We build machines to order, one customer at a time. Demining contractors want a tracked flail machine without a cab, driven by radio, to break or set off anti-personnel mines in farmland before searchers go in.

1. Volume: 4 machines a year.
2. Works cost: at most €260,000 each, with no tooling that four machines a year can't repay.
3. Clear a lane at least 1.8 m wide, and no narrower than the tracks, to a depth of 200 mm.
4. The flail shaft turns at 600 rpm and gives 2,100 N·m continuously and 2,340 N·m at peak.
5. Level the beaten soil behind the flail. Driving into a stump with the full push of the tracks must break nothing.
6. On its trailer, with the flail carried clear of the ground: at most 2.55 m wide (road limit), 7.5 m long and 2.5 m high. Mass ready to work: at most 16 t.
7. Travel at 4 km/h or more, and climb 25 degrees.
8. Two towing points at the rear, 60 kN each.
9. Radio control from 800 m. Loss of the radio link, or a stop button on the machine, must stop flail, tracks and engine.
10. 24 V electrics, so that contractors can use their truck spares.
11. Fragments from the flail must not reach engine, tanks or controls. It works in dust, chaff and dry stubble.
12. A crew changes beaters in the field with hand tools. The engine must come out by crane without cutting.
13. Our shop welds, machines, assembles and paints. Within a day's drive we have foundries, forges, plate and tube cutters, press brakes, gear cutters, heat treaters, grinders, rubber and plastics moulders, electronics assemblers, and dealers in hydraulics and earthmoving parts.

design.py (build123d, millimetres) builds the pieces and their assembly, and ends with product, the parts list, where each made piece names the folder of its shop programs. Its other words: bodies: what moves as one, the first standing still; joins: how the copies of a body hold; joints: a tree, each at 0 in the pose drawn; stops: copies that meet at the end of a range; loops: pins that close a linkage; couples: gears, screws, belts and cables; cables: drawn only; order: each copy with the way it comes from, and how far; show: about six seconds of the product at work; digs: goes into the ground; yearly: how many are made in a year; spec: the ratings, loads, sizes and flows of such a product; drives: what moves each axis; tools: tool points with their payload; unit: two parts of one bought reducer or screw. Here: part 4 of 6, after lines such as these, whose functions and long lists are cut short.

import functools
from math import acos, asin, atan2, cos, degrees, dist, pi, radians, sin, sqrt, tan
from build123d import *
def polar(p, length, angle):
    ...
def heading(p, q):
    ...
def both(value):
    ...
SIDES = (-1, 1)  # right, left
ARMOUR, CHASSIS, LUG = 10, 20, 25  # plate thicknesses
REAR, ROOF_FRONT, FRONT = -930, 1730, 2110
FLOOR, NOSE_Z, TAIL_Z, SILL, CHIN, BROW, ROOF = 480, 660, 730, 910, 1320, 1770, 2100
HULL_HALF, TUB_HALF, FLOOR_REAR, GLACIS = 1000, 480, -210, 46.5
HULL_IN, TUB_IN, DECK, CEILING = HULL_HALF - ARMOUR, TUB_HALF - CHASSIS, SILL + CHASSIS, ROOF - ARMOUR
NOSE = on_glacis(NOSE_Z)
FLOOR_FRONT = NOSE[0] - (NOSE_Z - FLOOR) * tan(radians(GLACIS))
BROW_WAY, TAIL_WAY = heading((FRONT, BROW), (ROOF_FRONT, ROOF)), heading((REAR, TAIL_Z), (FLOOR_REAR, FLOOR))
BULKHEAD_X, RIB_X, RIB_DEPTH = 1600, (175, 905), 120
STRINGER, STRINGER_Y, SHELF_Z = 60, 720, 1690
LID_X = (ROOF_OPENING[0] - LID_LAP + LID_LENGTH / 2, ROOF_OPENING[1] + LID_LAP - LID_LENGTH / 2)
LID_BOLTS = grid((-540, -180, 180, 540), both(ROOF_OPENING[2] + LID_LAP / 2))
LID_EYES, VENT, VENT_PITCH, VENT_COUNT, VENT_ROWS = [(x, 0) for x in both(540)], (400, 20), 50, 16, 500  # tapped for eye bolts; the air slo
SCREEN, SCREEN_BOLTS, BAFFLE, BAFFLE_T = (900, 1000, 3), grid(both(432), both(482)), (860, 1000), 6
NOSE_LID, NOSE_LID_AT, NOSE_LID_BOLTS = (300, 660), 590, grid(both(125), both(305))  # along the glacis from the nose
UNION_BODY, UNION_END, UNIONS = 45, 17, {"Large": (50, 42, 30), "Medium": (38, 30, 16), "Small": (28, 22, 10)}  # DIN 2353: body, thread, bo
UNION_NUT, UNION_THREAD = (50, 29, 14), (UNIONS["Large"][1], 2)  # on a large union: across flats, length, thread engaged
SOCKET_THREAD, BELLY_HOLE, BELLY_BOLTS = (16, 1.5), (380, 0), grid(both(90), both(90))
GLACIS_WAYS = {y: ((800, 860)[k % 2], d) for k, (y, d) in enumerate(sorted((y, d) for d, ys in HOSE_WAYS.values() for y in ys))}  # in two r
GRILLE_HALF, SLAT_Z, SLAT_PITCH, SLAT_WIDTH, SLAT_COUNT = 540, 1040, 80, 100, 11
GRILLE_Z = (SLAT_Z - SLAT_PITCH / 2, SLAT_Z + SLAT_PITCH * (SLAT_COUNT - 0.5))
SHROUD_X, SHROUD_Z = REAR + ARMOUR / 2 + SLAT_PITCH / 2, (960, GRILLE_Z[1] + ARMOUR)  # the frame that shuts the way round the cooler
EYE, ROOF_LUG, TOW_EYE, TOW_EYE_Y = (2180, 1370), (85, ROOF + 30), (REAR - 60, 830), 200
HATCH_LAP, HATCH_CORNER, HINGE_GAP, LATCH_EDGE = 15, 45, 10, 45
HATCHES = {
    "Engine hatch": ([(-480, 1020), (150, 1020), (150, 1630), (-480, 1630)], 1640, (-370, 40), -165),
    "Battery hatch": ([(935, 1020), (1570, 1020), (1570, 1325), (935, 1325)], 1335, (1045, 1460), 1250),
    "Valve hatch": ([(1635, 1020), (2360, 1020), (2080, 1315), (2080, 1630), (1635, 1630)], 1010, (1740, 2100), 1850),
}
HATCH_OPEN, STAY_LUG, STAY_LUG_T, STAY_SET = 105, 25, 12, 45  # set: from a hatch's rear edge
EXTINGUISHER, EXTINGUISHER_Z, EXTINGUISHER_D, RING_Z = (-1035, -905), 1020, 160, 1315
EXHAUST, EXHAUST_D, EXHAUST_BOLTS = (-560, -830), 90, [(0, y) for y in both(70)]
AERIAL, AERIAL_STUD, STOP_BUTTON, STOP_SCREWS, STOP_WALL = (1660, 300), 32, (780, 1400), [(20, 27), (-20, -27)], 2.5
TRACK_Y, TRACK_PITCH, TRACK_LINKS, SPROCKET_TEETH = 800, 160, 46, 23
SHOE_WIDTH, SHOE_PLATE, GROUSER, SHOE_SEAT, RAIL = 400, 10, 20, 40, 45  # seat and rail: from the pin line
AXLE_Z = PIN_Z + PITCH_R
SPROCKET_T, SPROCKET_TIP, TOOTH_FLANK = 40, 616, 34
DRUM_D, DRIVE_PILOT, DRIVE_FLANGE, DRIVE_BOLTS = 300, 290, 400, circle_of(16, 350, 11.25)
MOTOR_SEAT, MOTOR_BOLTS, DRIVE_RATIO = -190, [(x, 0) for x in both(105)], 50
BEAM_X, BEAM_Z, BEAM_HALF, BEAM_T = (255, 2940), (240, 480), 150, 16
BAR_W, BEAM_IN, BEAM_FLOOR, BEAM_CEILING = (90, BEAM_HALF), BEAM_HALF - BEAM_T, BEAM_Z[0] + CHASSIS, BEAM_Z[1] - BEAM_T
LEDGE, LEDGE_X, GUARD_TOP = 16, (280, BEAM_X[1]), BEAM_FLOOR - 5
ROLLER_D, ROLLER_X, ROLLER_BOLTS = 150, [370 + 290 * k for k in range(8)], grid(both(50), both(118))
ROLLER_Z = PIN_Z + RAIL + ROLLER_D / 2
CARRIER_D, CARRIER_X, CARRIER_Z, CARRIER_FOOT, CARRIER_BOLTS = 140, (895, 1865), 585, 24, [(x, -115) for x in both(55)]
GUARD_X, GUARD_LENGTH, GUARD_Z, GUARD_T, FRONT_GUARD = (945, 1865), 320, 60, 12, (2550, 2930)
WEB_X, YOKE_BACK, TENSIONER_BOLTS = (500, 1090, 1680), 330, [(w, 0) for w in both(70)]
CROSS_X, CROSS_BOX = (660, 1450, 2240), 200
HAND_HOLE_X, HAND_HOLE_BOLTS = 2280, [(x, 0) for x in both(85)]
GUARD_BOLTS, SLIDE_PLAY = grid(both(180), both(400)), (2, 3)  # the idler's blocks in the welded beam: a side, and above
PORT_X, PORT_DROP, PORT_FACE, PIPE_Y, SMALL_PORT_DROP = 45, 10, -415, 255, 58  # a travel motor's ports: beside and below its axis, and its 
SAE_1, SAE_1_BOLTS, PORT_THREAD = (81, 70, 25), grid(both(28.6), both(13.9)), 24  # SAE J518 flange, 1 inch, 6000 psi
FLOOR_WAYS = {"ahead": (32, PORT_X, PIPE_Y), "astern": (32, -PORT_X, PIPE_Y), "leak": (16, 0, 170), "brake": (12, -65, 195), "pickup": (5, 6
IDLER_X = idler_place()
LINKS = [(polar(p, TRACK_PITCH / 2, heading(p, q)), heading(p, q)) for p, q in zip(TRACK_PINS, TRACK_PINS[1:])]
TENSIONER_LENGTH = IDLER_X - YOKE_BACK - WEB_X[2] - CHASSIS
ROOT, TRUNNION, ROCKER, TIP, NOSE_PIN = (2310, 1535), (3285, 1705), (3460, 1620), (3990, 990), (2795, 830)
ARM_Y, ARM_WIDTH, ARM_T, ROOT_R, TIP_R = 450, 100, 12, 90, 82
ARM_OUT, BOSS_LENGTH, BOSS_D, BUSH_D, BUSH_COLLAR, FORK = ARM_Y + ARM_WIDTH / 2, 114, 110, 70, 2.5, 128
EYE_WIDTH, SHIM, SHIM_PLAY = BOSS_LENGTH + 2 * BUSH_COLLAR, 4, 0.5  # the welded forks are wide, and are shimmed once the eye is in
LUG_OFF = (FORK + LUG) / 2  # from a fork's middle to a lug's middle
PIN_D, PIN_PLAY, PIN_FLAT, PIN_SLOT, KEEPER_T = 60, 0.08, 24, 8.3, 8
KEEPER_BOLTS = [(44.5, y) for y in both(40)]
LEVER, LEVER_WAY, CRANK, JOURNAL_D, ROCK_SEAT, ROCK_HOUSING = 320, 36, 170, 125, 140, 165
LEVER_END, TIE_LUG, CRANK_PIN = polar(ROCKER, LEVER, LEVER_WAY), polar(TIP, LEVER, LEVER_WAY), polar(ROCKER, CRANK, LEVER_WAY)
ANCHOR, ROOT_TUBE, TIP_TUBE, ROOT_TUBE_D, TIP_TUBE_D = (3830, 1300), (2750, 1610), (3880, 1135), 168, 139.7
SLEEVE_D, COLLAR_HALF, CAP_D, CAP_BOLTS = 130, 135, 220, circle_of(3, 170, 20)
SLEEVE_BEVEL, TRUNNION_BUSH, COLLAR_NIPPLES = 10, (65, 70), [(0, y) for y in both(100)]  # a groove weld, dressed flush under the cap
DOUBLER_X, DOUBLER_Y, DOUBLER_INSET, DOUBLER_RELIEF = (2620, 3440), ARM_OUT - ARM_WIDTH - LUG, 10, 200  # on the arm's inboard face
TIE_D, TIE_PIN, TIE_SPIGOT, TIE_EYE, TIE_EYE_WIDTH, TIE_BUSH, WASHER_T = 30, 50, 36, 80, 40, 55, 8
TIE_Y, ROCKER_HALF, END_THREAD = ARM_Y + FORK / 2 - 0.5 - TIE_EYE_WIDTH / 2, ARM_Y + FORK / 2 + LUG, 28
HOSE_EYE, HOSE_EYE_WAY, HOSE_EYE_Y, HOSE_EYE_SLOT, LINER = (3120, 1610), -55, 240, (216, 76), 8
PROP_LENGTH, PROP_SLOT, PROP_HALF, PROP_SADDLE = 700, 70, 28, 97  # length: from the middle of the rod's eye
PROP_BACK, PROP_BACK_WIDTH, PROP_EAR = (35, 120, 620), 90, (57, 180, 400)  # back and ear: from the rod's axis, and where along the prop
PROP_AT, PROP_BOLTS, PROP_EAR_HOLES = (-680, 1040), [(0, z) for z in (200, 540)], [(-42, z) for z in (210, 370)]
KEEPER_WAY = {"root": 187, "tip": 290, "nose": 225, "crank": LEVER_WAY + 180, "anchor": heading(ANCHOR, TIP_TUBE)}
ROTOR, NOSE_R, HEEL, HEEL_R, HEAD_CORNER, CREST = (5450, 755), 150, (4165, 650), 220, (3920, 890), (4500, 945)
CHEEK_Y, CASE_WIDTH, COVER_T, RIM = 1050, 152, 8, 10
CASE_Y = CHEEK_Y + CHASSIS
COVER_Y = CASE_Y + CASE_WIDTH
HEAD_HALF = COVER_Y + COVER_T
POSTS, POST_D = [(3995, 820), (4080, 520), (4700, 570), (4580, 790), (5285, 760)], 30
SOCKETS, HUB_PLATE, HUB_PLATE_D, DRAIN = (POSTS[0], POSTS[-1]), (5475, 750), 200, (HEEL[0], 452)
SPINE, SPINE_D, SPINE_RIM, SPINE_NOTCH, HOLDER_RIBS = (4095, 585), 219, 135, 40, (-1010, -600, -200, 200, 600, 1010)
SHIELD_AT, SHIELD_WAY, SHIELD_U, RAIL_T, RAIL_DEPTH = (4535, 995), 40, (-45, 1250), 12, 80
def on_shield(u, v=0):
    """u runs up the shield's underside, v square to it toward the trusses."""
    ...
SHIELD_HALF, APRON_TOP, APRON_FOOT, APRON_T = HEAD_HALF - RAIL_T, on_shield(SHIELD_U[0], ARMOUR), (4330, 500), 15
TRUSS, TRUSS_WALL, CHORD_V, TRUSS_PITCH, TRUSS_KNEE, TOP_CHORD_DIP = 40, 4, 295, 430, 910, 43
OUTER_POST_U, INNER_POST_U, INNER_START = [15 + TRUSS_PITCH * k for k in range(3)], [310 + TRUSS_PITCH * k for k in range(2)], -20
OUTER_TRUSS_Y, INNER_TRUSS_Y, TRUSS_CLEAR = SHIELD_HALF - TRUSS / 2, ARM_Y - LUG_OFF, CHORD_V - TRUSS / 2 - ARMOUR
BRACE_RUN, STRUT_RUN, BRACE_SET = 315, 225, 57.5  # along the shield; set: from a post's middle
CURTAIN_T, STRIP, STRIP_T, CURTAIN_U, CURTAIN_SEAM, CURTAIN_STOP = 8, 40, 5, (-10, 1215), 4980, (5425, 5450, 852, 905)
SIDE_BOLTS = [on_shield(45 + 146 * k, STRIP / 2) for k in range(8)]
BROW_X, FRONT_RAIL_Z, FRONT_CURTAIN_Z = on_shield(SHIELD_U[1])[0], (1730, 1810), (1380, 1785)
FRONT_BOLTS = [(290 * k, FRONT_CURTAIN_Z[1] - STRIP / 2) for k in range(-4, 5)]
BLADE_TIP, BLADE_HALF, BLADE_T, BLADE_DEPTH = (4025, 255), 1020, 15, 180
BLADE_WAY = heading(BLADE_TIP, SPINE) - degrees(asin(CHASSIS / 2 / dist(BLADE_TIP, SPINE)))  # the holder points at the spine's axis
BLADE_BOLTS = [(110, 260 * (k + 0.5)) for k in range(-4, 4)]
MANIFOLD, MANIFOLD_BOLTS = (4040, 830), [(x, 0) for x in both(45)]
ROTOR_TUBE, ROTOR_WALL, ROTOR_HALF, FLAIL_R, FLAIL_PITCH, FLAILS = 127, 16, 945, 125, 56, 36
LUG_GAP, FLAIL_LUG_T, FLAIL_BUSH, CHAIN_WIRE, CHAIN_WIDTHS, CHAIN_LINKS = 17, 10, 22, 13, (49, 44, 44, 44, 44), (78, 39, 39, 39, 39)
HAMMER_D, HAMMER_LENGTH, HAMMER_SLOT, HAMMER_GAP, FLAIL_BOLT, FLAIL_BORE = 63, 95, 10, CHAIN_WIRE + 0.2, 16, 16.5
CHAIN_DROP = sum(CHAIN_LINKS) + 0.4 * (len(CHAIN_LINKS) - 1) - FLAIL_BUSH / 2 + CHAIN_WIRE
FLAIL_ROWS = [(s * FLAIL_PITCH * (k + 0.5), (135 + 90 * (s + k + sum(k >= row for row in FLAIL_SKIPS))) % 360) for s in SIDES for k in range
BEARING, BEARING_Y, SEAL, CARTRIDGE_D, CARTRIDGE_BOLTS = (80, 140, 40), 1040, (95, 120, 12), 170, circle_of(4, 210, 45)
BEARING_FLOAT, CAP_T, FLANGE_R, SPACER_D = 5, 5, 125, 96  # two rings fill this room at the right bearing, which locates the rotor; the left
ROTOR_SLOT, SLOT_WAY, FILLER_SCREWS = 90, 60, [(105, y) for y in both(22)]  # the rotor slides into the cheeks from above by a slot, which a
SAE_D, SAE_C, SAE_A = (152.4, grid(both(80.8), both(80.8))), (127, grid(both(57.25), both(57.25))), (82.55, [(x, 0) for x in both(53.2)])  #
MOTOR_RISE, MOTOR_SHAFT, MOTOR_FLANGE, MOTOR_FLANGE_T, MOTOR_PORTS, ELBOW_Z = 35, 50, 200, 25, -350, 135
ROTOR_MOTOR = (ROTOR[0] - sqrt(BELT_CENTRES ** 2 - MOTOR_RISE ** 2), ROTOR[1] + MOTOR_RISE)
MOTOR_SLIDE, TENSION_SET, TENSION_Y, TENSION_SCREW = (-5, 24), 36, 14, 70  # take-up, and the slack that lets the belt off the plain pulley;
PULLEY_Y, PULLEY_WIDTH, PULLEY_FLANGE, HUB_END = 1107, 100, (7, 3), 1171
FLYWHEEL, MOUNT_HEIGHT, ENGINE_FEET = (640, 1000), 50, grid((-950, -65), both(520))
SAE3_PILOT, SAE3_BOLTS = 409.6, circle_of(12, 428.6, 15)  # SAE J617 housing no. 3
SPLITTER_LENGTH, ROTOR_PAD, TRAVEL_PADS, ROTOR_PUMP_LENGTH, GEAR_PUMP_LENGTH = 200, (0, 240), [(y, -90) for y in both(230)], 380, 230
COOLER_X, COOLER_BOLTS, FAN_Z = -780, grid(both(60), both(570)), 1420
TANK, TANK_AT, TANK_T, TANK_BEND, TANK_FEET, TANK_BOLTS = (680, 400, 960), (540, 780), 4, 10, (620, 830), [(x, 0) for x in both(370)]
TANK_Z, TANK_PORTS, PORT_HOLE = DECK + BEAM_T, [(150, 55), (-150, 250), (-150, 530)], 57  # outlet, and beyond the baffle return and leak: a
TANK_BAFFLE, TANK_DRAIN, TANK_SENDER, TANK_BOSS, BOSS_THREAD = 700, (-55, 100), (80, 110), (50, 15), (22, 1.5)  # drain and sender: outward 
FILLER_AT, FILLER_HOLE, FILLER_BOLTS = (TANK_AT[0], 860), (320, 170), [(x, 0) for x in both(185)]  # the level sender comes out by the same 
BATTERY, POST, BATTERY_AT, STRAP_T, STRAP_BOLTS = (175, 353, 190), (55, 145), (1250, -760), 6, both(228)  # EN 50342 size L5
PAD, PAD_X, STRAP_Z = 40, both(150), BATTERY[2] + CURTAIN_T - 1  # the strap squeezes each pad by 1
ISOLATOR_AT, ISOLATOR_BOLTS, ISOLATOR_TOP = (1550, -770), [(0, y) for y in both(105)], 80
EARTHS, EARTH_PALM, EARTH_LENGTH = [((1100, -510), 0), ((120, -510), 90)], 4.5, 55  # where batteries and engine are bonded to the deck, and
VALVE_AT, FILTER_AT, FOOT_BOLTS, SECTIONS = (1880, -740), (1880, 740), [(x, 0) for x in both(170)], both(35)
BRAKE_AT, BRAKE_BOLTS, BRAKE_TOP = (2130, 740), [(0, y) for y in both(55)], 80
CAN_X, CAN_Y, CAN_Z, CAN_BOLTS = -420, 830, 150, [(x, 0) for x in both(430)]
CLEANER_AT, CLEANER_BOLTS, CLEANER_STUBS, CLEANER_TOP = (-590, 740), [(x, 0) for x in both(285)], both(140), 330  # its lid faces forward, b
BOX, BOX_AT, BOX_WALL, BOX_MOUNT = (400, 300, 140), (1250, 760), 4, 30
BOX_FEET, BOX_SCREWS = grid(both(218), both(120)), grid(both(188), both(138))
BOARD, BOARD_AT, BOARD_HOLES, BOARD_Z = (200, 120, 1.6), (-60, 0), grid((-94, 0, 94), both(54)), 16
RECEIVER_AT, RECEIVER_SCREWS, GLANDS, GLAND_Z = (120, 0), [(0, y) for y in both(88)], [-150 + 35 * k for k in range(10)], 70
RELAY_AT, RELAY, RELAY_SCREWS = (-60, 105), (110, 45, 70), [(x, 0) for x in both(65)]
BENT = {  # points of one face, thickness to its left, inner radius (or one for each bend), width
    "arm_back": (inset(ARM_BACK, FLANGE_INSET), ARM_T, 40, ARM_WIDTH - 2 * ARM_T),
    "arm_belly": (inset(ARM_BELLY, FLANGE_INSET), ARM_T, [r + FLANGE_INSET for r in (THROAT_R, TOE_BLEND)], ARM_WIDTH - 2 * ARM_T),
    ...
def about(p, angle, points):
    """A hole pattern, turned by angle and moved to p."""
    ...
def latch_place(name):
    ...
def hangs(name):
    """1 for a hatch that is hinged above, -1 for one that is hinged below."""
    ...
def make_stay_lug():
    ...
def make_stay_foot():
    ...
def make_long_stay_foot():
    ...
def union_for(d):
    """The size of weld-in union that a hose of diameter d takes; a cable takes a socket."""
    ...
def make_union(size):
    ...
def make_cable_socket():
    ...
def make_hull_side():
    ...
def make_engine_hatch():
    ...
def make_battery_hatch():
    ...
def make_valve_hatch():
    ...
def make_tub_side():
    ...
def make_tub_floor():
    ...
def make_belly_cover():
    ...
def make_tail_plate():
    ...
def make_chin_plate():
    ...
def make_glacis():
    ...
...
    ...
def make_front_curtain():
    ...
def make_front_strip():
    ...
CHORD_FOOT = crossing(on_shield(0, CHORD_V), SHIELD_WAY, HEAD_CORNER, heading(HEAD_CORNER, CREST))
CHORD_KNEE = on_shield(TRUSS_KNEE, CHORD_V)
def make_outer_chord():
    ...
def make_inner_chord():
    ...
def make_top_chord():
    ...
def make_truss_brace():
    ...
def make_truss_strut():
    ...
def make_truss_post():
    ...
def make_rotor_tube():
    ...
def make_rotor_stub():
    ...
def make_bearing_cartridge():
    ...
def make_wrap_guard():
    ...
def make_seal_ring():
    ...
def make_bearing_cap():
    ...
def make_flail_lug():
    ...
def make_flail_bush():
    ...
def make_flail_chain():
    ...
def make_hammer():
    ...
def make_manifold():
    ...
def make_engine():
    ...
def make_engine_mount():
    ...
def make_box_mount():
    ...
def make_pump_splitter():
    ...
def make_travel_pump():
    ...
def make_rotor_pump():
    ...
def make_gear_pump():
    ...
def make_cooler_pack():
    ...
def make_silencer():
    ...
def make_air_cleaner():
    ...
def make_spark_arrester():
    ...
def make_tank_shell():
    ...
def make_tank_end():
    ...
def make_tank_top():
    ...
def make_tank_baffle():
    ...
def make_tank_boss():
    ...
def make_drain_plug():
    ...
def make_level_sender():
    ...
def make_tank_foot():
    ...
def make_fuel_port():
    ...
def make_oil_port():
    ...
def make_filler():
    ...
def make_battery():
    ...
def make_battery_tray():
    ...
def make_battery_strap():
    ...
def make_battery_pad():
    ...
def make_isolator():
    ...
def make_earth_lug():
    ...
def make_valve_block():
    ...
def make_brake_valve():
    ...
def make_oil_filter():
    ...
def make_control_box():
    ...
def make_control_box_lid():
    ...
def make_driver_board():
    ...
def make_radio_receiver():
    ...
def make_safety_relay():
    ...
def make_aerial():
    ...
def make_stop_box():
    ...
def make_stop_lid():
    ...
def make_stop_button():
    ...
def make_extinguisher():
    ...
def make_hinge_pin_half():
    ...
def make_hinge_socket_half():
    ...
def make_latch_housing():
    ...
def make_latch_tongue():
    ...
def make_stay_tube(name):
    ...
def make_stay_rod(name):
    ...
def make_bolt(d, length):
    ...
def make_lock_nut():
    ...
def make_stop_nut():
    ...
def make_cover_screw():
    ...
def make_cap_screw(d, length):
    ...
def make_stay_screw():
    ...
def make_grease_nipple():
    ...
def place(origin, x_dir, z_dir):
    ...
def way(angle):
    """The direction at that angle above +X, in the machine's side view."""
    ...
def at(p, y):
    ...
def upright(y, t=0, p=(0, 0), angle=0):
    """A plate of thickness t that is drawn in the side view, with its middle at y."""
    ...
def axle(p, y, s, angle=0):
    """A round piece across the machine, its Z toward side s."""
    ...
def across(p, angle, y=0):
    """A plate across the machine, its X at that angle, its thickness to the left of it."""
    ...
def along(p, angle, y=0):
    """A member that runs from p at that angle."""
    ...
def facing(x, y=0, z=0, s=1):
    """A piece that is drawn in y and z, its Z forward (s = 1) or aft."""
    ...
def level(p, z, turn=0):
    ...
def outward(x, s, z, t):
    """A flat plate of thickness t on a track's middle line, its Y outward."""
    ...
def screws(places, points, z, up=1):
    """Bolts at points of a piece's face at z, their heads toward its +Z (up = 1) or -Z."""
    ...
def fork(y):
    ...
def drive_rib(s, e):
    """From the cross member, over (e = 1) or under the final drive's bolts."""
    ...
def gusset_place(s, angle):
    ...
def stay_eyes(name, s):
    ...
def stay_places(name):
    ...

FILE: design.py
def stay_lug_place(name, s, end):
    """The lug on the hatch (end = 0) or the foot on the hull (1), behind the spring's eye."""
    x, y, z = stay_eyes(name, s)[end]
    return facing(x - 5.5 - STAY_LUG_T * (s > 0), y, z, s)


def off_glacis(run, y=0):
    return across(polar(NOSE, run, 180 - GLACIS), -GLACIS, y)


def ways_for(size):
    """The unions of that size, or the cables' sockets: each one's plate and place."""
    return [*[("Glacis-1", off_glacis(run, y)) for y, (run, d) in GLACIS_WAYS.items() if union_for(d) == size],
            *[("Tub floor-1", Location((x, s * y, FLOOR), (180, 0, 0))) for s in SIDES for d, x, y in FLOOR_WAYS.values() if union_for(d) == size]]


ARM_LUGS = [y for s in SIDES for y in fork(s * ARM_Y)]
PINS = [  # where each pin's keeper lies
    *[axle(ROOT, s * (ARM_Y + PIN_SPAN / 2), s, KEEPER_WAY["root"]) for s in SIDES],
    *[axle(TIP, s * (ARM_Y - PIN_SPAN / 2), -s, KEEPER_WAY["tip"]) for s in SIDES],
    *[axle(p, PIN_SPAN / 2, 1, KEEPER_WAY[name]) for name, p in (("nose", NOSE_PIN), ("crank", CRANK_PIN), ("anchor", ANCHOR))],
]
DRIVES = [axle((0, AXLE_Z), s * TRACK_Y, s) for s in SIDES]
TRAVEL_MOTORS = [axle((0, AXLE_Z), s * TRACK_Y, s, 90 - 90 * s) for s in SIDES]
PIPE_ENDS = [((FLOOR_WAYS[name][1], AXLE_Z - PORT_DROP), s) for s in SIDES for name in ("ahead", "astern")]
PIPE_FLANGES = [axle(p, s * (TRACK_Y + PORT_FACE), -s) for p, s in PIPE_ENDS]
ROLLERS = [((x, ROLLER_Z), s) for s in SIDES for x in ROLLER_X]
CARRIERS = [((x, CARRIER_Z), s) for s in SIDES for x in CARRIER_X]
ROLLER_AXLES = [Location(at(p, s * TRACK_Y)) for p, s in ROLLERS]
CARRIER_STANDS = [level((p[0], s * TRACK_Y), p[1], 90 - 90 * s) for p, s in CARRIERS]
TENSIONERS = [facing(WEB_X[2] + CHASSIS, s * TRACK_Y, AXLE_Z) for s in SIDES]
HAND_HOLES = [level((HAND_HOLE_X, s * TRACK_Y), BEAM_Z[1]) for s in SIDES]
ROOF_LIDS = [level((x, 0), ROOF) for x in LID_X]
NOSE_LID_PLACE, BELLY_PLACE = off_glacis(NOSE_LID_AT), level(BELLY_HOLE, FLOOR - CHASSIS)
DOORS = [(name, s) for name in HATCHES for s in SIDES]
HINGES = [((x, s * (HULL_HALF + HINGE_GAP), HATCHES[name][1]), s, hangs(name), end) for name, s in DOORS for x, end in zip(HATCHES[name][2], (1, -1))]
LATCHES = [axle(latch_place(name), s * HULL_HALF, -s, -90 * hangs(name)) for name, s in DOORS]
STAY_SEATS = [facing(x - 5.5, y, z) * Rot(0, 0, 90 - 90 * s) for name, s in DOORS for x, y, z in stay_eyes(name, s)]  # on each lug's front face
TANKS = [facing(TANK_AT[0], s * TANK_AT[1], TANK_Z, s) for s in SIDES]
TANK_PORT_PLACES = [axle((TANK_AT[0] + s * x, TANK_Z + z), s * (TANK_AT[1] - TANK[1] / 2), -s) for s in SIDES for x, z in TANK_PORTS]
TANK_FOOT_PLACES = [level((TANK_AT[0], s * y), DECK) for s in SIDES for y in TANK_FEET]
FILLER_COVERS = [level((FILLER_AT[0], s * FILLER_AT[1]), ROOF) for s in SIDES]
SPLITTER = facing(FLYWHEEL[0], 0, FLYWHEEL[1])
ROTOR_PUMP, *TRAVEL_PUMPS = [SPLITTER * Location((*pad, SPLITTER_LENGTH)) for pad in (ROTOR_PAD, *TRAVEL_PADS)]
GEAR_PUMP = ROTOR_PUMP * Location((0, 0, ROTOR_PUMP_LENGTH))
SILENCER_PLACE, CLEANER_PLACE, BRAKE_PLACE = level((CAN_X, -CAN_Y), SHELF_Z + ARMOUR), level(CLEANER_AT, DECK), level(BRAKE_AT, DECK)
BOX_PLACE = level(BOX_AT, DECK + BOX_MOUNT)
EARTH_PLACES = [level(p, DECK, turn) for p, turn in EARTHS]
STOP_PLACE = facing(REAR, *STOP_BUTTON, -1)
PROP_PLACE = facing(REAR - ARMOUR, *PROP_AT)
CAPS = [axle(TRUNNION, s * ARM_OUT, s) for s in SIDES]
JOURNALS = [axle(ROCKER, 0, s, LEVER_WAY) for s in SIDES]
TIE_ENDS = [(p, s) for s in SIDES for p in (LEVER_END, TIE_LUG)]
TIE_PINS, TIE_WASHERS = [[axle(p, s * y, s) for p, s in TIE_ENDS] for y in (LEVER_FACE, ROCKER_HALF)]
HOSE_EYES = [place(at(HOSE_EYE, 0), (0, s, 0), way(HOSE_EYE_WAY)) for s in SIDES]

LIFT_WAY, PITCH_WAY, TIE_WAY = heading(NOSE_PIN, TRUNNION), heading(ANCHOR, CRANK_PIN), heading(LEVER_END, TIE_LUG)
LIFT_PLACE, PITCH_PLACE = along(TRUNNION, LIFT_WAY), along(ANCHOR, PITCH_WAY)
BLADE_PLACE = across(BLADE_TIP, BLADE_WAY)
ROTOR_ENDS, CARTRIDGES = [[axle(ROTOR, 0, s, angle) for s in SIDES] for angle in (0, SLOT_WAY)]
MOTORS = [axle(ROTOR_MOTOR, s * CHEEK_Y, s, 90) for s in SIDES]
TENSION_SCREWS = [facing(ROTOR_MOTOR[0] + MOTOR_FLANGE / 2, s * (CASE_Y + TENSION_Y), ROTOR_MOTOR[1]) for s in SIDES]  # where each tip bears
MANIFOLD_PLACE = axle(MANIFOLD, PIN_SPAN / 2 - ARM_Y, 1)
TRUSS_YS = [s * y for y in (OUTER_TRUSS_Y, INNER_TRUSS_Y) for s in SIDES]
BRACE_WAY, STRUT_WAY = [degrees(atan2(TRUSS_CLEAR, run)) for run in (BRACE_RUN, STRUT_RUN)]
FLAIL_PINS = [(polar(ROTOR, FLAIL_R, angle), y) for y, angle in FLAIL_ROWS]
# A flail's bolt is drawn out toward the middle, away from the cheek, unless a chain hangs in its way.
NUT_SIDES = [(1 if y > 0 else -1) * (-1 if angle == 315 and abs(y) < ROTOR_HALF else 1) for y, angle in FLAIL_ROWS]
LUG_FACE, CENTRE = LUG_GAP / 2 + FLAIL_LUG_T, [(0, 0)]


def copies(piece, places):
    return [p * piece for p in places]


if __name__ == "__main__":
    assembly = Compound(children=[
        # hull
        level((0, 0), FLOOR) * make_tub_floor(),  # Tub floor-1
        *copies(make_tub_side(), [upright(s * (TUB_HALF - CHASSIS / 2), CHASSIS) for s in SIDES]),  # Tub side
        across((REAR, TAIL_Z), TAIL_WAY) * make_tail_plate(),  # Tail plate-1
        across((FLOOR_FRONT, FLOOR), 90 - GLACIS) * make_chin_plate(),  # Chin plate-1
        level((0, 0), SILL) * make_right_deck(),  # Right deck-1
        level((0, 0), SILL) * make_left_deck(),  # Left deck-1
        across(NOSE, 180 - GLACIS) * make_glacis(),  # Glacis-1
        across((FRONT, CHIN), 90) * make_front_wall(),  # Front wall-1
        across((FRONT, BROW), BROW_WAY) * make_brow_plate(),  # Brow plate-1
        level((0, 0), CEILING) * make_roof(),  # Roof-1
        facing(REAR) * make_rear_plate(),  # Rear plate-1
        *copies(make_hull_side(), [upright(s * (HULL_HALF - ARMOUR / 2), ARMOUR) for s in SIDES]),  # Hull side
        facing(BULKHEAD_X) * make_bulkhead(),  # Bulkhead-1
        *copies(make_nose_web(), [upright(s * (TUB_HALF - CHASSIS / 2), CHASSIS) for s in SIDES]),  # Nose web
        *copies(make_side_rib(), [facing(x + s * ARMOUR / 2, s * HULL_IN, 0, -s) for s in SIDES for x in RIB_X]),  # Side rib
        *copies(make_stringer(), [facing((REAR + ARMOUR + BULKHEAD_X) / 2, s * STRINGER_Y, CEILING - STRINGER / 2) for s in SIDES]),  # Stringer
        level((0, -CAN_Y), SHELF_Z) * make_shelf(),  # Shelf-1
        *copies(make_louvre_cheek(), [upright(s * (GRILLE_HALF - ARMOUR / 2), ARMOUR, (REAR + ARMOUR / 2, 0)) for s in SIDES]),  # Louvre cheek
        *copies(make_louvre(), [across(polar((REAR + ARMOUR / 2, SLAT_Z + k * SLAT_PITCH), ARMOUR / 2, -45), 45) for k in range(SLAT_COUNT)]),  # Louvre
        *copies(make_shroud_sill(), [level((0, 0), z) for z in (GRILLE_Z[0] - ARMOUR, GRILLE_Z[1])]),  # Shroud sill
        facing(SHROUD_X) * make_shroud_frame(),  # Shroud frame-1
        facing(SHROUD_X + STRIP_T) * make_shroud_seal(),  # Shroud seal-1
        *copies(make_boom_bracket(), [upright(y, LUG) for y in ARM_LUGS]),  # Boom bracket
        *copies(make_nose_lug(), [upright(y, LUG) for y in fork(0)]),  # Nose lug
        *copies(make_lifting_eye(), [upright(s * (HULL_IN - 20), CHASSIS) for s in SIDES]),  # Lifting eye
        *copies(make_lashing_lug(), [upright(s * (HULL_IN - 20), ARMOUR) for s in SIDES]),  # Lashing lug
        *copies(make_roof_lug(), [upright(s * (HULL_IN - 20), BEAM_T) for s in SIDES]),  # Roof lug
        *copies(make_tow_eye(), [upright(s * TOW_EYE_Y, LUG) for s in SIDES]),  # Tow eye
        *copies(make_tow_web(), [upright(s * TOW_EYE_Y, CHASSIS) for s in SIDES]),  # Tow web
        *copies(make_roof_lid(), ROOF_LIDS),  # Roof lid
        *copies(make_bolt(10, 20), screws(ROOF_LIDS, LID_BOLTS, ARMOUR)),  # Roof bolt
        *copies(make_baffle_rail(), [upright(s * (BAFFLE[1] / 2 - 20), ARMOUR, (x, ROOF - CHASSIS / 2)) for x in LID_X for s in SIDES]),  # Baffle rail
        *copies(make_lid_baffle(), screws(ROOF_LIDS, CENTRE, -CHASSIS - BAFFLE_T)),  # Lid baffle
        *copies(make_lid_screen(), screws(ROOF_LIDS, CENTRE, ARMOUR)),  # Lid screen
        *copies(make_bolt(10, 16), screws(ROOF_LIDS, SCREEN_BOLTS, ARMOUR + SCREEN[2])),  # Screen bolt
        *copies(make_bolt(12, 20), screws(ROOF_LIDS, LID_EYES, ARMOUR)),  # Lid plug
        *copies(make_filler_cover(), FILLER_COVERS),  # Filler cover
        *copies(make_bolt(10, 16), screws(FILLER_COVERS, FILLER_BOLTS, STRIP_T)),  # Filler bolt
        NOSE_LID_PLACE * make_nose_lid(),  # Nose lid-1
        *copies(make_bolt(10, 25), screws([NOSE_LID_PLACE], NOSE_LID_BOLTS, ARMOUR)),  # Nose bolt
        *copies(make_union("Large"), [p for _, p in ways_for("Large")]),  # Large union
        *copies(make_union_nut(), screws([p for _, p in ways_for("Large")], CENTRE, UNION_END - UNION_NUT[2])),  # Union nut
        *copies(make_union("Medium"), [p for _, p in ways_for("Medium")]),  # Medium union
        *copies(make_union("Small"), [p for _, p in ways_for("Small")]),  # Small union
        *copies(make_cable_socket(), [p for _, p in ways_for(None)]),  # Cable socket
        BELLY_PLACE * make_belly_cover(),  # Belly cover-1
        *copies(make_bolt(12, 40), screws([BELLY_PLACE], BELLY_BOLTS, 0, -1)),  # Belly bolt
        *copies(make_engine_hatch(), [upright(s * (HULL_HALF + ARMOUR / 2), ARMOUR) for s in SIDES]),  # Engine hatch
        *copies(make_battery_hatch(), [upright(s * (HULL_HALF + ARMOUR / 2), ARMOUR) for s in SIDES]),  # Battery hatch
        *copies(make_valve_hatch(), [upright(s * (HULL_HALF + ARMOUR / 2), ARMOUR) for s in SIDES]),  # Valve hatch
        *copies(make_hinge_pin_half(), [place(p, (0, -s, 0), (end, 0, 0)) for p, s, up, end in HINGES]),  # Hinge pin half
        *copies(make_hinge_socket_half(), [place(p, (0, 0, -up), (end, 0, 0)) for p, s, up, end in HINGES]),  # Hinge socket half
        *copies(make_latch_housing(), LATCHES),  # Latch housing
        *copies(make_latch_tongue(), LATCHES),  # Latch tongue
        *copies(make_stay_lug(), [stay_lug_place(name, s, 0) for name, s in DOORS]),  # Stay lug
        *copies(make_stay_foot(), [stay_lug_place(name, s, 1) for name, s in DOORS[:4]]),  # Stay foot
        *copies(make_long_stay_foot(), [stay_lug_place(name, s, 1) for name, s in DOORS[4:]]),  # Long stay foot
        *copies(make_stay_screw(), STAY_SEATS),  # Stay screw
        *copies(make_stay_tube("Engine hatch"), stay_places("Engine hatch")),  # Engine hatch stay tube
        *copies(make_stay_rod("Engine hatch"), stay_places("Engine hatch")),  # Engine hatch stay rod
        *copies(make_stay_tube("Battery hatch"), stay_places("Battery hatch")),  # Battery hatch stay tube
        *copies(make_stay_rod("Battery hatch"), stay_places("Battery hatch")),  # Battery hatch stay rod
        *copies(make_stay_tube("Valve hatch"), stay_places("Valve hatch")),  # Valve hatch stay tube
        *copies(make_stay_rod("Valve hatch"), stay_places("Valve hatch")),  # Valve hatch stay rod
        level(EXTINGUISHER, EXTINGUISHER_Z - STRIP_T) * make_extinguisher_shelf(),  # Extinguisher shelf-1
        level(EXTINGUISHER, RING_Z) * make_extinguisher_ring(),  # Extinguisher ring-1
        level(EXTINGUISHER, EXTINGUISHER_Z) * make_extinguisher(),  # Extinguisher-1
        PROP_PLACE * make_prop_back(),  # Prop back-1
        *copies(make_prop_leg(), [upright(PROP_AT[0] + s * (PROP_SLOT + CHASSIS) / 2, CHASSIS, (REAR - ARMOUR - PROP_BACK[0], PROP_AT[1])) for s in SIDES]),  # Prop leg
        *copies(make_bolt(10, 50), screws([PROP_PLACE], PROP_BOLTS, 0, -1)),  # Prop bolt
        # undercarriage
        *copies(make_cross_member(), [upright(0, 0, (x, FLOOR - CROSS_BOX / 2)) for x in CROSS_X]),  # Cross member
        *copies(make_beam_side(), [upright(s * (TRACK_Y + w), BEAM_T) for s in SIDES for w in both(BEAM_HALF - BEAM_T / 2)]),  # Beam side
        *copies(make_beam_ledge(), [facing(0, s * (TRACK_Y + BEAM_HALF + LEDGE / 2), GUARD_TOP + LEDGE / 2) for s in SIDES]),  # Beam ledge
        *copies(make_beam_top(), [outward(0, s, BEAM_CEILING, BEAM_T) for s in SIDES]),  # Beam top
        *copies(make_roller_bar(), [place((0, s * TRACK_Y, BEAM_Z[0] + CHASSIS * (w < 0)), (1, 0, 0), (0, 0, w)) for s in SIDES for w in both(s)]),  # Roller bar
        *copies(make_beam_web(), [facing(x, s * TRACK_Y) for s in SIDES for x in WEB_X]),  # Beam web
        *copies(make_drive_plate(), [upright(s * (TRACK_Y - BEAM_HALF - LUG / 2), LUG, (0, AXLE_Z)) for s in SIDES]),  # Drive plate
        *copies(make_drive_rib(), [drive_rib(s, e) for s in SIDES for e in SIDES]),  # Drive rib
        *copies(make_chain_guard(), [upright(s * (TRACK_Y + w), GUARD_T, (x, 0)) for s in SIDES for w in both(BAR_W[1] + GUARD_T / 2) for x in GUARD_X]),  # Chain guard
        *copies(make_front_guard(), [upright(s * (TRACK_Y + w), GUARD_T) for s in SIDES for w in both(BAR_W[1] + GUARD_T / 2)]),  # Front guard
        *copies(make_hand_hole_cover(), HAND_HOLES),  # Hand hole cover
        *copies(make_bolt(10, 20), screws(HAND_HOLES, HAND_HOLE_BOLTS, STRIP_T)),  # Hand hole bolt
        *copies(make_drive_spindle(), DRIVES),  # Drive spindle
        *copies(make_drive_drum(), DRIVES),  # Drive drum
        *copies(make_sun_shaft(), DRIVES),  # Sun shaft
        *copies(make_bolt(16, 50), screws(DRIVES, DRIVE_BOLTS, -BEAM_HALF - LUG, -1)),  # Drive bolt
        *copies(make_travel_motor(), TRAVEL_MOTORS),  # Travel motor
        *copies(make_travel_motor_shaft(), DRIVES),  # Travel motor shaft
        *copies(make_bolt(16, 45), screws(DRIVES, MOTOR_BOLTS, MOTOR_SEAT - 20, -1)),  # Travel motor bolt
        *copies(make_pipe_flange(), PIPE_FLANGES),  # Pipe flange
        *copies(make_cap_screw(12, 45), screws(PIPE_FLANGES, SAE_1_BOLTS, SAE_1[2])),  # Flange screw
        *copies(make_travel_pipe(), [axle(p, s * (PIPE_Y + PIPE_RUN), -s, 90) for p, s in PIPE_ENDS]),  # Travel pipe
        *copies(make_sprocket(), [p * Location((0, 0, -SPROCKET_T / 2)) for p in DRIVES]),  # Sprocket
        *copies(make_bolt(16, 65), screws(DRIVES, DRIVE_BOLTS, SPROCKET_T / 2)),  # Sprocket bolt
        upright(0) * make_motor_guard(),  # Motor guard-1
        *copies(make_bolt(12, 25), screws([Location()], GUARD_BOLTS, FLOOR - BENT["motor_guard"][1], -1)),  # Guard bolt
        *copies(make_track_roller(), [axle(p, s * TRACK_Y, s) for p, s in ROLLERS]),  # Track roller
        *copies(make_roller_axle(), ROLLER_AXLES),  # Roller axle
        *copies(make_bolt(16, 45), screws(ROLLER_AXLES, ROLLER_BOLTS, BEAM_Z[0] - ROLLER_Z - 25, -1)),  # Roller bolt
        *copies(make_carrier_roller(), [axle(p, s * TRACK_Y, s) for p, s in CARRIERS]),  # Carrier roller
        *copies(make_carrier_stand(), CARRIER_STANDS),  # Carrier stand
        *copies(make_bolt(16, 40), screws(CARRIER_STANDS, CARRIER_BOLTS, BEAM_Z[1] - CARRIER_Z + CARRIER_FOOT)),  # Carrier bolt
        *copies(make_idler(), [axle((IDLER_X, AXLE_Z), s * TRACK_Y, s) for s in SIDES]),  # Idler
        *copies(make_idler_yoke(), [Location((IDLER_X, s * TRACK_Y, AXLE_Z)) for s in SIDES]),  # Idler yoke
        *copies(make_track_tensioner(), TENSIONERS),  # Track tensioner
        *copies(make_bolt(16, 45), screws(TENSIONERS, TENSIONER_BOLTS, TENSIONER_LENGTH - 20, -1)),  # Yoke bolt
        *copies(make_bolt(16, 45), screws(TENSIONERS, TENSIONER_BOLTS, -CHASSIS, -1)),  # Tensioner bolt
        *copies(make_track_chain(), [upright(s * TRACK_Y) for s in SIDES]),  # Track chain
        *copies(make_track_shoe(), [across(polar(p, SHOE_SEAT, angle - 90), angle + 180, s * TRACK_Y) for s in SIDES for p, angle in LINKS]),  # Track shoe
        # power pack and controls
        *copies(make_engine_mount(), [level(p, DECK) for p in DECK_HOLES[16]]),  # Engine mount
        Location(at(FLYWHEEL, 0)) * make_engine(),  # Engine-1
        *copies(make_bolt(16, 40), screws([Location(at(FLYWHEEL, 0))], ENGINE_FEET, 0)),  # Engine bolt
        SPLITTER * make_pump_splitter(),  # Pump splitter-1
        *copies(make_bolt(10, 30), screws([SPLITTER], SAE3_BOLTS, 14)),  # Splitter bolt
        ROTOR_PUMP * make_rotor_pump(),  # Rotor pump-1
        *copies(make_bolt(20, 50), screws([ROTOR_PUMP], SAE_D[1], 20)),  # Rotor pump bolt
        *copies(make_travel_pump(), TRAVEL_PUMPS),  # Travel pump
        *copies(make_bolt(12, 45), screws(TRAVEL_PUMPS, SAE_C[1], 20)),  # Travel pump bolt
        GEAR_PUMP * make_gear_pump(),  # Gear pump-1
        *copies(make_bolt(10, 30), screws([GEAR_PUMP], SAE_A[1], 14)),  # Gear pump bolt
        level((COOLER_X, 0), DECK) * make_cooler_pack(),  # Cooler pack-1
        *copies(make_bolt(12, 30), screws([level((COOLER_X, 0), DECK)], COOLER_BOLTS, 12)),  # Cooler bolt
        SILENCER_PLACE * make_silencer(),  # Silencer-1
        CLEANER_PLACE * make_air_cleaner(),  # Air cleaner-1
        *copies(make_bolt(10, 25), screws([CLEANER_PLACE], CLEANER_BOLTS, 10)),  # Cleaner bolt
        *copies(make_bolt(10, 20), screws([SILENCER_PLACE], CAN_BOLTS, 10)),  # Shelf bolt
        level(EXHAUST, ROOF) * make_spark_arrester(),  # Spark arrester-1
        *copies(make_bolt(10, 16), screws([level(EXHAUST, ROOF)], EXHAUST_BOLTS, 5)),  # Arrester bolt
        *copies(make_tank_shell(), TANKS),  # Tank shell
        *copies(make_tank_end(), [facing(TANK_AT[0] + e * (TANK[0] - TANK_T) / 2 - s * TANK_T / 2, s * TANK_AT[1], TANK_Z, s) for s in SIDES for e in SIDES]),  # Tank end
        *copies(make_tank_top(), TANKS),  # Tank top
        *copies(make_tank_foot(), TANK_FOOT_PLACES),  # Tank foot
        *copies(make_tank_baffle(), screws(TANKS, CENTRE, -TANK_T / 2)),  # Tank baffle
        *copies(make_tank_boss(), [level(p, z) for drain, sender in zip(DRAINS, SENDERS) for p, z in ((drain, TANK_Z - TANK_BOSS[1]), (sender, TANK_Z + TANK[2]))]),  # Tank boss
        *copies(make_drain_plug(), screws([Location()], DRAINS, TANK_Z - TANK_BOSS[1], -1)),  # Drain plug
        *copies(make_level_sender(), screws([Location()], SENDERS, TANK_Z + TANK[2] + TANK_BOSS[1])),  # Level sender
        *copies(make_fuel_port(), TANK_PORT_PLACES[:len(TANK_PORTS)]),  # Fuel port
        *copies(make_oil_port(), TANK_PORT_PLACES[len(TANK_PORTS):]),  # Oil port
        *copies(make_filler(), [level((FILLER_AT[0], s * FILLER_AT[1]), TANK_Z + TANK[2]) for s in SIDES]),  # Filler
        *copies(make_bolt(12, 35), screws(TANK_FOOT_PLACES, TANK_BOLTS, BEAM_T)),  # Tank bolt
        level(BATTERY_AT, DECK) * make_battery_tray(),  # Battery tray-1
        *copies(make_battery(), [level((BATTERY_AT[0] + e * BATTERY[0] / 2, BATTERY_AT[1]), DECK, 90 + 90 * e) for e in SIDES]),  # Battery
        upright(BATTERY_AT[1], 0, (BATTERY_AT[0], DECK)) * make_battery_strap(),  # Battery strap-1
        *copies(make_battery_pad(), [level((BATTERY_AT[0] + x, BATTERY_AT[1]), DECK + STRAP_Z - CURTAIN_T) for x in PAD_X]),  # Battery pad
        *copies(make_bolt(12, 25), screws([level(BATTERY_AT, DECK)], [(x, 0) for x in STRAP_BOLTS], STRAP_T)),  # Strap bolt
        level(ISOLATOR_AT, DECK) * make_isolator(),  # Isolator-1
        *copies(make_bolt(8, 16), screws([level(ISOLATOR_AT, DECK)], ISOLATOR_BOLTS, 4)),  # Isolator bolt
        *copies(make_earth_lug(), EARTH_PLACES),  # Earth lug
        *copies(make_bolt(12, 20), screws(EARTH_PLACES, CENTRE, EARTH_PALM)),  # Earth bolt
        level(VALVE_AT, DECK) * make_valve_block(),  # Valve block-1
        level(FILTER_AT, DECK) * make_oil_filter(),  # Oil filter-1
        *copies(make_bolt(12, 30), screws([level(p, DECK) for p in (VALVE_AT, FILTER_AT)], FOOT_BOLTS, 12)),  # Foot bolt
        BRAKE_PLACE * make_brake_valve(),  # Brake valve-1
        *copies(make_bolt(8, 25), screws([BRAKE_PLACE], BRAKE_BOLTS, 8)),  # Brake valve bolt
        *copies(make_box_mount(), [level(p, DECK) for p in about(BOX_AT, 0, BOX_FEET)]),  # Box mount
        BOX_PLACE * make_control_box(),  # Control box-1
        *copies(make_bolt(8, 10), screws([BOX_PLACE], BOX_FEET, BOX_WALL)),  # Box bolt
        BOX_PLACE * level(BOARD_AT, BOARD_Z) * make_driver_board(),  # Driver board-1
        *copies(make_cap_screw(4, 10), screws([BOX_PLACE], about(BOARD_AT, 0, BOARD_HOLES), BOARD_Z + BOARD[2])),  # Board screw
        BOX_PLACE * level(RECEIVER_AT, BOARD_Z) * make_radio_receiver(),  # Radio receiver-1
        *copies(make_cap_screw(4, 10), screws([BOX_PLACE], about(RECEIVER_AT, 0, RECEIVER_SCREWS), BOARD_Z + 3)),  # Receiver screw
        BOX_PLACE * level(RELAY_AT, BOARD_Z) * make_safety_relay(),  # Safety relay-1
        *copies(make_cap_screw(4, 10), screws([BOX_PLACE], about(RELAY_AT, 0, RELAY_SCREWS), BOARD_Z + 3)),  # Relay screw
        BOX_PLACE * level((0, 0), BOX[2]) * make_control_box_lid(),  # Control box lid-1
        *copies(make_cap_screw(4, 10), screws([BOX_PLACE], BOX_SCREWS, BOX[2] + 3)),  # Box screw
        level(AERIAL, ROOF) * make_aerial(),  # Aerial-1
        level(AERIAL, CEILING) * Rot(180, 0, 0) * make_lock_nut(),  # Aerial nut-1
        STOP_PLACE * make_stop_box(),  # Stop box-1
        STOP_PLACE * make_stop_lid(),  # Stop lid-1
        STOP_PLACE * make_stop_button(),  # Stop button-1
        *copies(make_cap_screw(4, 20), screws([STOP_PLACE], STOP_SCREWS, STOP_WALL)),  # Stop screw
        *copies(make_stop_nut(), screws([STOP_PLACE], STOP_SCREWS, -ARMOUR, -1)),  # Stop nut
        # boom
        *copies(make_arm_outer_plate(), [upright(s * (ARM_OUT - ARM_T / 2), ARM_T) for s in SIDES]),  # Arm outer plate
        *copies(make_arm_inner_plate(), [upright(s * (ARM_OUT - ARM_WIDTH + ARM_T / 2), ARM_T) for s in SIDES]),  # Arm inner plate
        *copies(make_arm_doubler(), [upright(s * (DOUBLER_Y + LUG / 2), LUG) for s in SIDES]),  # Arm doubler
        *copies(make_upper_gusset(), [gusset_place(s, LIFT_WAY) for s in SIDES]),  # Upper gusset
        *copies(make_lower_gusset(), [gusset_place(s, LIFT_WAY + 180) for s in SIDES]),  # Lower gusset
        *copies(make_arm_back(), [upright(s * ARM_Y) for s in SIDES]),  # Arm back
        *copies(make_arm_belly(), [upright(s * ARM_Y) for s in SIDES]),  # Arm belly
        upright(0, 0, ROOT_TUBE) * make_root_tube(),  # Root tube-1
        upright(0, 0, TIP_TUBE) * make_tip_tube(),  # Tip tube-1
        *copies(make_anchor_lug(), [upright(y, LUG) for y in fork(0)]),  # Anchor lug
        *copies(make_hose_eye(), HOSE_EYES),  # Hose eye
        *copies(make_hose_liner(), screws(HOSE_EYES, [(HOSE_EYE_Y, 0)], (ARMOUR - CURTAIN_T) / 2)),  # Hose liner
        *copies(make_pivot_boss(), [axle(p, s * ARM_Y, s) for s in SIDES for p in (ROOT, TIP)]),  # Pivot boss
        *copies(make_pivot_bush(), [axle(p, s * ARM_Y + e * BOSS_LENGTH / 2, e) for s in SIDES for p in (ROOT, TIP) for e in SIDES]),  # Pivot bush
        *copies(make_pivot_pin(), PINS),  # Pivot pin
        *copies(make_pin_keeper(), PINS),  # Pin keeper
        *copies(make_bolt(12, 30), screws(PINS, KEEPER_BOLTS, KEEPER_T)),  # Keeper bolt
        *copies(make_grease_nipple(), screws(PINS, CENTRE, GREASED["pivot_pin"][1])),  # Grease nipple

        *copies(make_pin_shim(), [p * Location((0, 0, z)) for p in PINS for z in (-LUG - SHIM, -LUG - FORK)]),  # Pin shim
        *copies(make_pin_shim(), screws(CAPS, CENTRE, -SLEEVE_LENGTH - SHIM)),  # Trunnion shim
        *copies(make_trunnion_bush(), [axle(TRUNNION, s * COLLAR_HALF, s, LIFT_WAY) for s in SIDES]),  # Trunnion bush
        *copies(make_grease_nipple(), screws([LIFT_PLACE], COLLAR_NIPPLES, 60)),  # Collar nipple
        *copies(make_trunnion_sleeve(), CAPS),  # Trunnion sleeve
        *copies(make_trunnion_pin(), CAPS),  # Trunnion pin
        *copies(make_trunnion_cap(), [upright(s * (ARM_OUT + BEAM_T / 2), BEAM_T, TRUNNION) for s in SIDES]),  # Trunnion cap
        *copies(make_bolt(12, 30), [axle(p, s * (ARM_OUT + BEAM_T), s) for s in SIDES for p in about(TRUNNION, 0, CAP_BOLTS)]),  # Cap bolt
        *copies(make_bolt(16, 35), screws(CAPS, [(0, 0)], BEAM_T)),  # Trunnion bolt
        LIFT_PLACE * make_lift_barrel(),  # Lift barrel-1
        LIFT_PLACE * make_lift_pipe(),  # Lift pipe-1
        along(NOSE_PIN, LIFT_WAY) * make_lift_rod(),  # Lift rod-1
        *copies(make_rocker_housing(), [axle(ROCKER, s * ARM_Y, s) for s in SIDES]),  # Rocker housing
        *copies(make_rocker_bush(), [axle(ROCKER, s * (ARM_Y + BOSS_LENGTH / 2), s) for s in SIDES]),  # Rocker bush
        *copies(make_rocker_journal(), JOURNALS),  # Rocker journal
        *copies(make_rocker_shim(), screws(JOURNALS, CENTRE, LEVER_FACE - SHIM)),  # Rocker shim
        *copies(make_grease_nipple(), screws(JOURNALS, [(GREASED["rocker_journal"][0], 0)], ROCKER_HALF)),  # Rocker nipple
        upright(0, 0, ROCKER, LEVER_WAY) * make_rocker_shaft(),  # Rocker shaft-1
        *copies(make_crank(), [upright(y, LUG, ROCKER, LEVER_WAY) for y in fork(0)]),  # Crank
        *copies(make_rocker_hub(), screws(JOURNALS, CENTRE, HUB_FACE)),  # Rocker hub
        *copies(make_lever(), [upright(s * (ARM_Y + LUG_OFF), LUG, ROCKER, LEVER_WAY) for s in SIDES]),  # Lever
        *copies(make_lever_cap(), screws(JOURNALS, CENTRE, ROCKER_HALF)),  # Lever cap
        upright(0, 0, ROCKER) * make_draw_rod(),  # Draw rod-1
        *copies(make_lock_nut(), screws(JOURNALS, CENTRE, ROCKER_HALF + WASHER_T)),  # Draw nut
        PITCH_PLACE * make_pitch_barrel(),  # Pitch barrel-1
        along(CRANK_PIN, PITCH_WAY + 180) * make_pitch_rod(),  # Pitch rod-1
        *copies(make_tie_rod(), [along(polar(LEVER_END, dist(LEVER_END, TIE_LUG) / 2, TIE_WAY), TIE_WAY, s * TIE_Y) for s in SIDES]),  # Tie rod
        *copies(make_tie_eye(), [axle(p, s * TIE_Y, s) for p, s in TIE_ENDS]),  # Tie eye
        *copies(make_tie_bush(), [axle(p, s * TIE_Y, s) for p, s in TIE_ENDS]),  # Tie bush
        *copies(make_tie_pin(), TIE_PINS),  # Tie pin
        *copies(make_grease_nipple(), screws(TIE_PINS, CENTRE, GREASED["tie_pin"][1], -1)),  # Tie nipple
        *copies(make_end_washer(), TIE_WASHERS + [axle(ROTOR_MOTOR, s * HUB_END, s) for s in SIDES]),  # End washer
        *copies(make_bolt(16, 30), screws(TIE_WASHERS, [(0, 0)], WASHER_T)),  # Tie bolt
        # head
        upright(0, 0, SPINE) * make_spine_tube(),  # Spine tube-1
        *copies(make_inner_head_lug(), [upright(s * (ARM_Y - LUG_OFF), LUG) for s in SIDES]),  # Inner head lug
        *copies(make_outer_head_lug(), [upright(s * (ARM_Y + LUG_OFF), LUG) for s in SIDES]),  # Outer head lug
        *copies(make_pitch_stop(), [upright(s * ARM_Y, 0, *pitch_stop(end)) for s in SIDES for end in both(1)]),  # Pitch stop
        *copies(make_head_cheek(), [upright(s * (CHEEK_Y + CHASSIS / 2), CHASSIS) for s in SIDES]),  # Head cheek
        *copies(make_case_top(), [upright(s * (CASE_Y + CASE_WIDTH / 2)) for s in SIDES]),  # Case top
        *copies(make_case_skid(), [upright(s * (CASE_Y + CASE_WIDTH / 2)) for s in SIDES]),  # Case skid
        *copies(make_case_nose(), [upright(s * (CASE_Y + CASE_WIDTH / 2), 0, ROTOR, NOSE_ARC[0]) for s in SIDES]),  # Case nose
        *copies(make_nose_cap(), [upright(s * (CASE_Y + CASE_WIDTH / 2 - 0.5), 0, ROTOR, CAP_ARC[0]) for s in SIDES]),  # Nose cap
        *copies(make_cover_post(), [axle(p, s * CASE_Y, s) for s in SIDES for p in POSTS]),  # Cover post
        upright(-COVER_Y - COVER_T / 2, COVER_T) * make_right_cover(),  # Right cover-1
        upright(COVER_Y + COVER_T / 2, COVER_T) * make_left_cover(),  # Left cover-1
        *copies(make_cover_screw(), [axle(p, s * HEAD_HALF, s) for s in SIDES for p in POSTS]),  # Cover screw
        *copies(make_cover_socket(), [axle(p, s * (COVER_Y - SAWN["cover_socket"][3] / 2), s) for s in SIDES for p in SOCKETS]),  # Cover socket
        *copies(make_hub_plate(), [axle(HUB_PLATE, s * HEAD_HALF, s) for s in SIDES]),  # Hub plate
        *copies(make_curtain_stop(), [upright(s * (HEAD_HALF + ARMOUR / 2), ARMOUR) for s in SIDES]),  # Curtain stop
        across(SHIELD_AT, SHIELD_WAY) * make_shield(),  # Shield-1
        across(APRON_TOP, APRON_WAY) * make_apron(),  # Apron-1
        BLADE_PLACE * make_blade_holder(),  # Blade holder-1
        *copies(make_holder_rib(), [upright(y, CHASSIS) for y in HOLDER_RIBS]),  # Holder rib
        upright(0) * make_blade_back(),  # Blade back-1
        BLADE_PLACE * Location((0, 0, -BLADE_T)) * make_blade(),  # Blade-1
        *copies(make_bolt(16, 35), screws([BLADE_PLACE], BLADE_BOLTS, -BLADE_T, -1)),  # Blade bolt
        *copies(make_outer_chord(), [along(CHORD_FOOT, SHIELD_WAY, y) for y in TRUSS_YS[:2]]),  # Outer chord
        *copies(make_inner_chord(), [along(on_shield(INNER_START, CHORD_V), SHIELD_WAY, y) for y in TRUSS_YS[2:]]),  # Inner chord
        *copies(make_top_chord(), [along(CHORD_KNEE, SHIELD_WAY - TOP_CHORD_DIP, y) for y in TRUSS_YS]),  # Top chord
        *copies(make_truss_post(), [along(on_shield(u, ARMOUR + TRUSS_CLEAR / 2), SHIELD_WAY + 90, y) for y in TRUSS_YS for u in (OUTER_POST_U if abs(y) == OUTER_TRUSS_Y else INNER_POST_U)]),  # Truss post
        *copies(make_truss_brace(), [along(on_shield(u + BRACE_SET, ARMOUR), SHIELD_WAY + BRACE_WAY, y) for y, u in zip(TRUSS_YS, [OUTER_POST_U[1]] * 2 + [INNER_POST_U[0]] * 2)]),  # Truss brace
        *copies(make_truss_brace(), [along(on_shield(OUTER_POST_U[1] - BRACE_SET, ARMOUR), SHIELD_WAY + 180 - BRACE_WAY, y) * Rot(0, 0, 180) for y in TRUSS_YS[:2]]),  # Truss brace
        *copies(make_truss_strut(), [along(on_shield(INNER_START + 40, ARMOUR), SHIELD_WAY + STRUT_WAY, y) for y in TRUSS_YS[2:]]),  # Truss strut
        *copies(make_side_rail(), [upright(s * (HEAD_HALF - RAIL_T / 2), RAIL_T) for s in SIDES]),  # Side rail
        facing(BROW_X) * make_front_rail(),  # Front rail-1
        *copies(make_side_curtain(), [upright(s * (HEAD_HALF + CURTAIN_T / 2), CURTAIN_T) for s in SIDES]),  # Side curtain
        *copies(make_rear_curtain(), [upright(s * (HEAD_HALF + CURTAIN_T / 2), CURTAIN_T) for s in SIDES]),  # Rear curtain
        *copies(make_side_strip(), [upright(s * (HEAD_HALF + CURTAIN_T + STRIP_T / 2), STRIP_T) for s in SIDES]),  # Side strip
        *copies(make_bolt(10, 25), [axle(p, s * (HEAD_HALF + CURTAIN_T + STRIP_T), s) for s in SIDES for p in SIDE_BOLTS]),  # Side curtain bolt
        facing(BROW_X + RAIL_T) * make_front_curtain(),  # Front curtain-1
        facing(BROW_X + RAIL_T + CURTAIN_T) * make_front_strip(),  # Front strip-1
        *copies(make_bolt(10, 25), screws([facing(BROW_X + RAIL_T + CURTAIN_T)], FRONT_BOLTS, STRIP_T)),  # Front curtain bolt
        MANIFOLD_PLACE * make_manifold(),  # Manifold-1
        *copies(make_bolt(12, 150), screws([MANIFOLD_PLACE], MANIFOLD_BOLTS, 130)),  # Manifold bolt
        # rotor and its drive
        upright(0, 0, ROTOR) * make_rotor_tube(),  # Rotor tube-1
        *copies(make_rotor_stub(), ROTOR_ENDS),  # Rotor stub
        *copies(make_flail_lug(), [upright(y + e * (LUG_GAP + FLAIL_LUG_T) / 2, FLAIL_LUG_T, ROTOR, angle) for y, angle in FLAIL_ROWS for e in SIDES]),  # Flail lug
        *copies(make_flail_bush(), [axle(p, y, 1) for p, y in FLAIL_PINS]),  # Flail bush
        *copies(make_flail_chain(), [Location(at(p, y)) for p, y in FLAIL_PINS]),  # Flail chain
        *copies(make_hammer(), [Location((p[0], y, p[1] - CHAIN_DROP + HAMMER_SLOT + 0.05)) for p, y in FLAIL_PINS]),  # Hammer
        *copies(make_bolt(FLAIL_BOLT, 60), [axle(p, y - e * LUG_FACE, -e) for (p, y), e in zip(FLAIL_PINS, NUT_SIDES)]),  # Flail bolt
        *copies(make_lock_nut(), [axle(p, y + e * LUG_FACE, e) for (p, y), e in zip(FLAIL_PINS, NUT_SIDES)]),  # Flail nut
        *copies(make_wrap_guard(), ROTOR_ENDS),  # Wrap guard
        *copies(make_seal_ring(), screws(ROTOR_ENDS, CENTRE, RING_Y)),  # Seal ring
        *copies(make_bearing_cartridge(), CARTRIDGES),  # Bearing cartridge
        *copies(make_bearing_cap(), screws(CARTRIDGES, CENTRE, FLANGE_Y)),  # Bearing cap
        *copies(make_bolt(16, 40), screws(CARTRIDGES, CARTRIDGE_BOLTS, FLANGE_Y + CAP_T)),  # Cartridge bolt
        *copies(make_slot_filler(), screws(CARTRIDGES, CENTRE, CHEEK_Y)),  # Slot filler
        *copies(make_bolt(10, 35), screws(CARTRIDGES, FILLER_SCREWS, FLANGE_Y + CAP_T)),  # Slot filler bolt
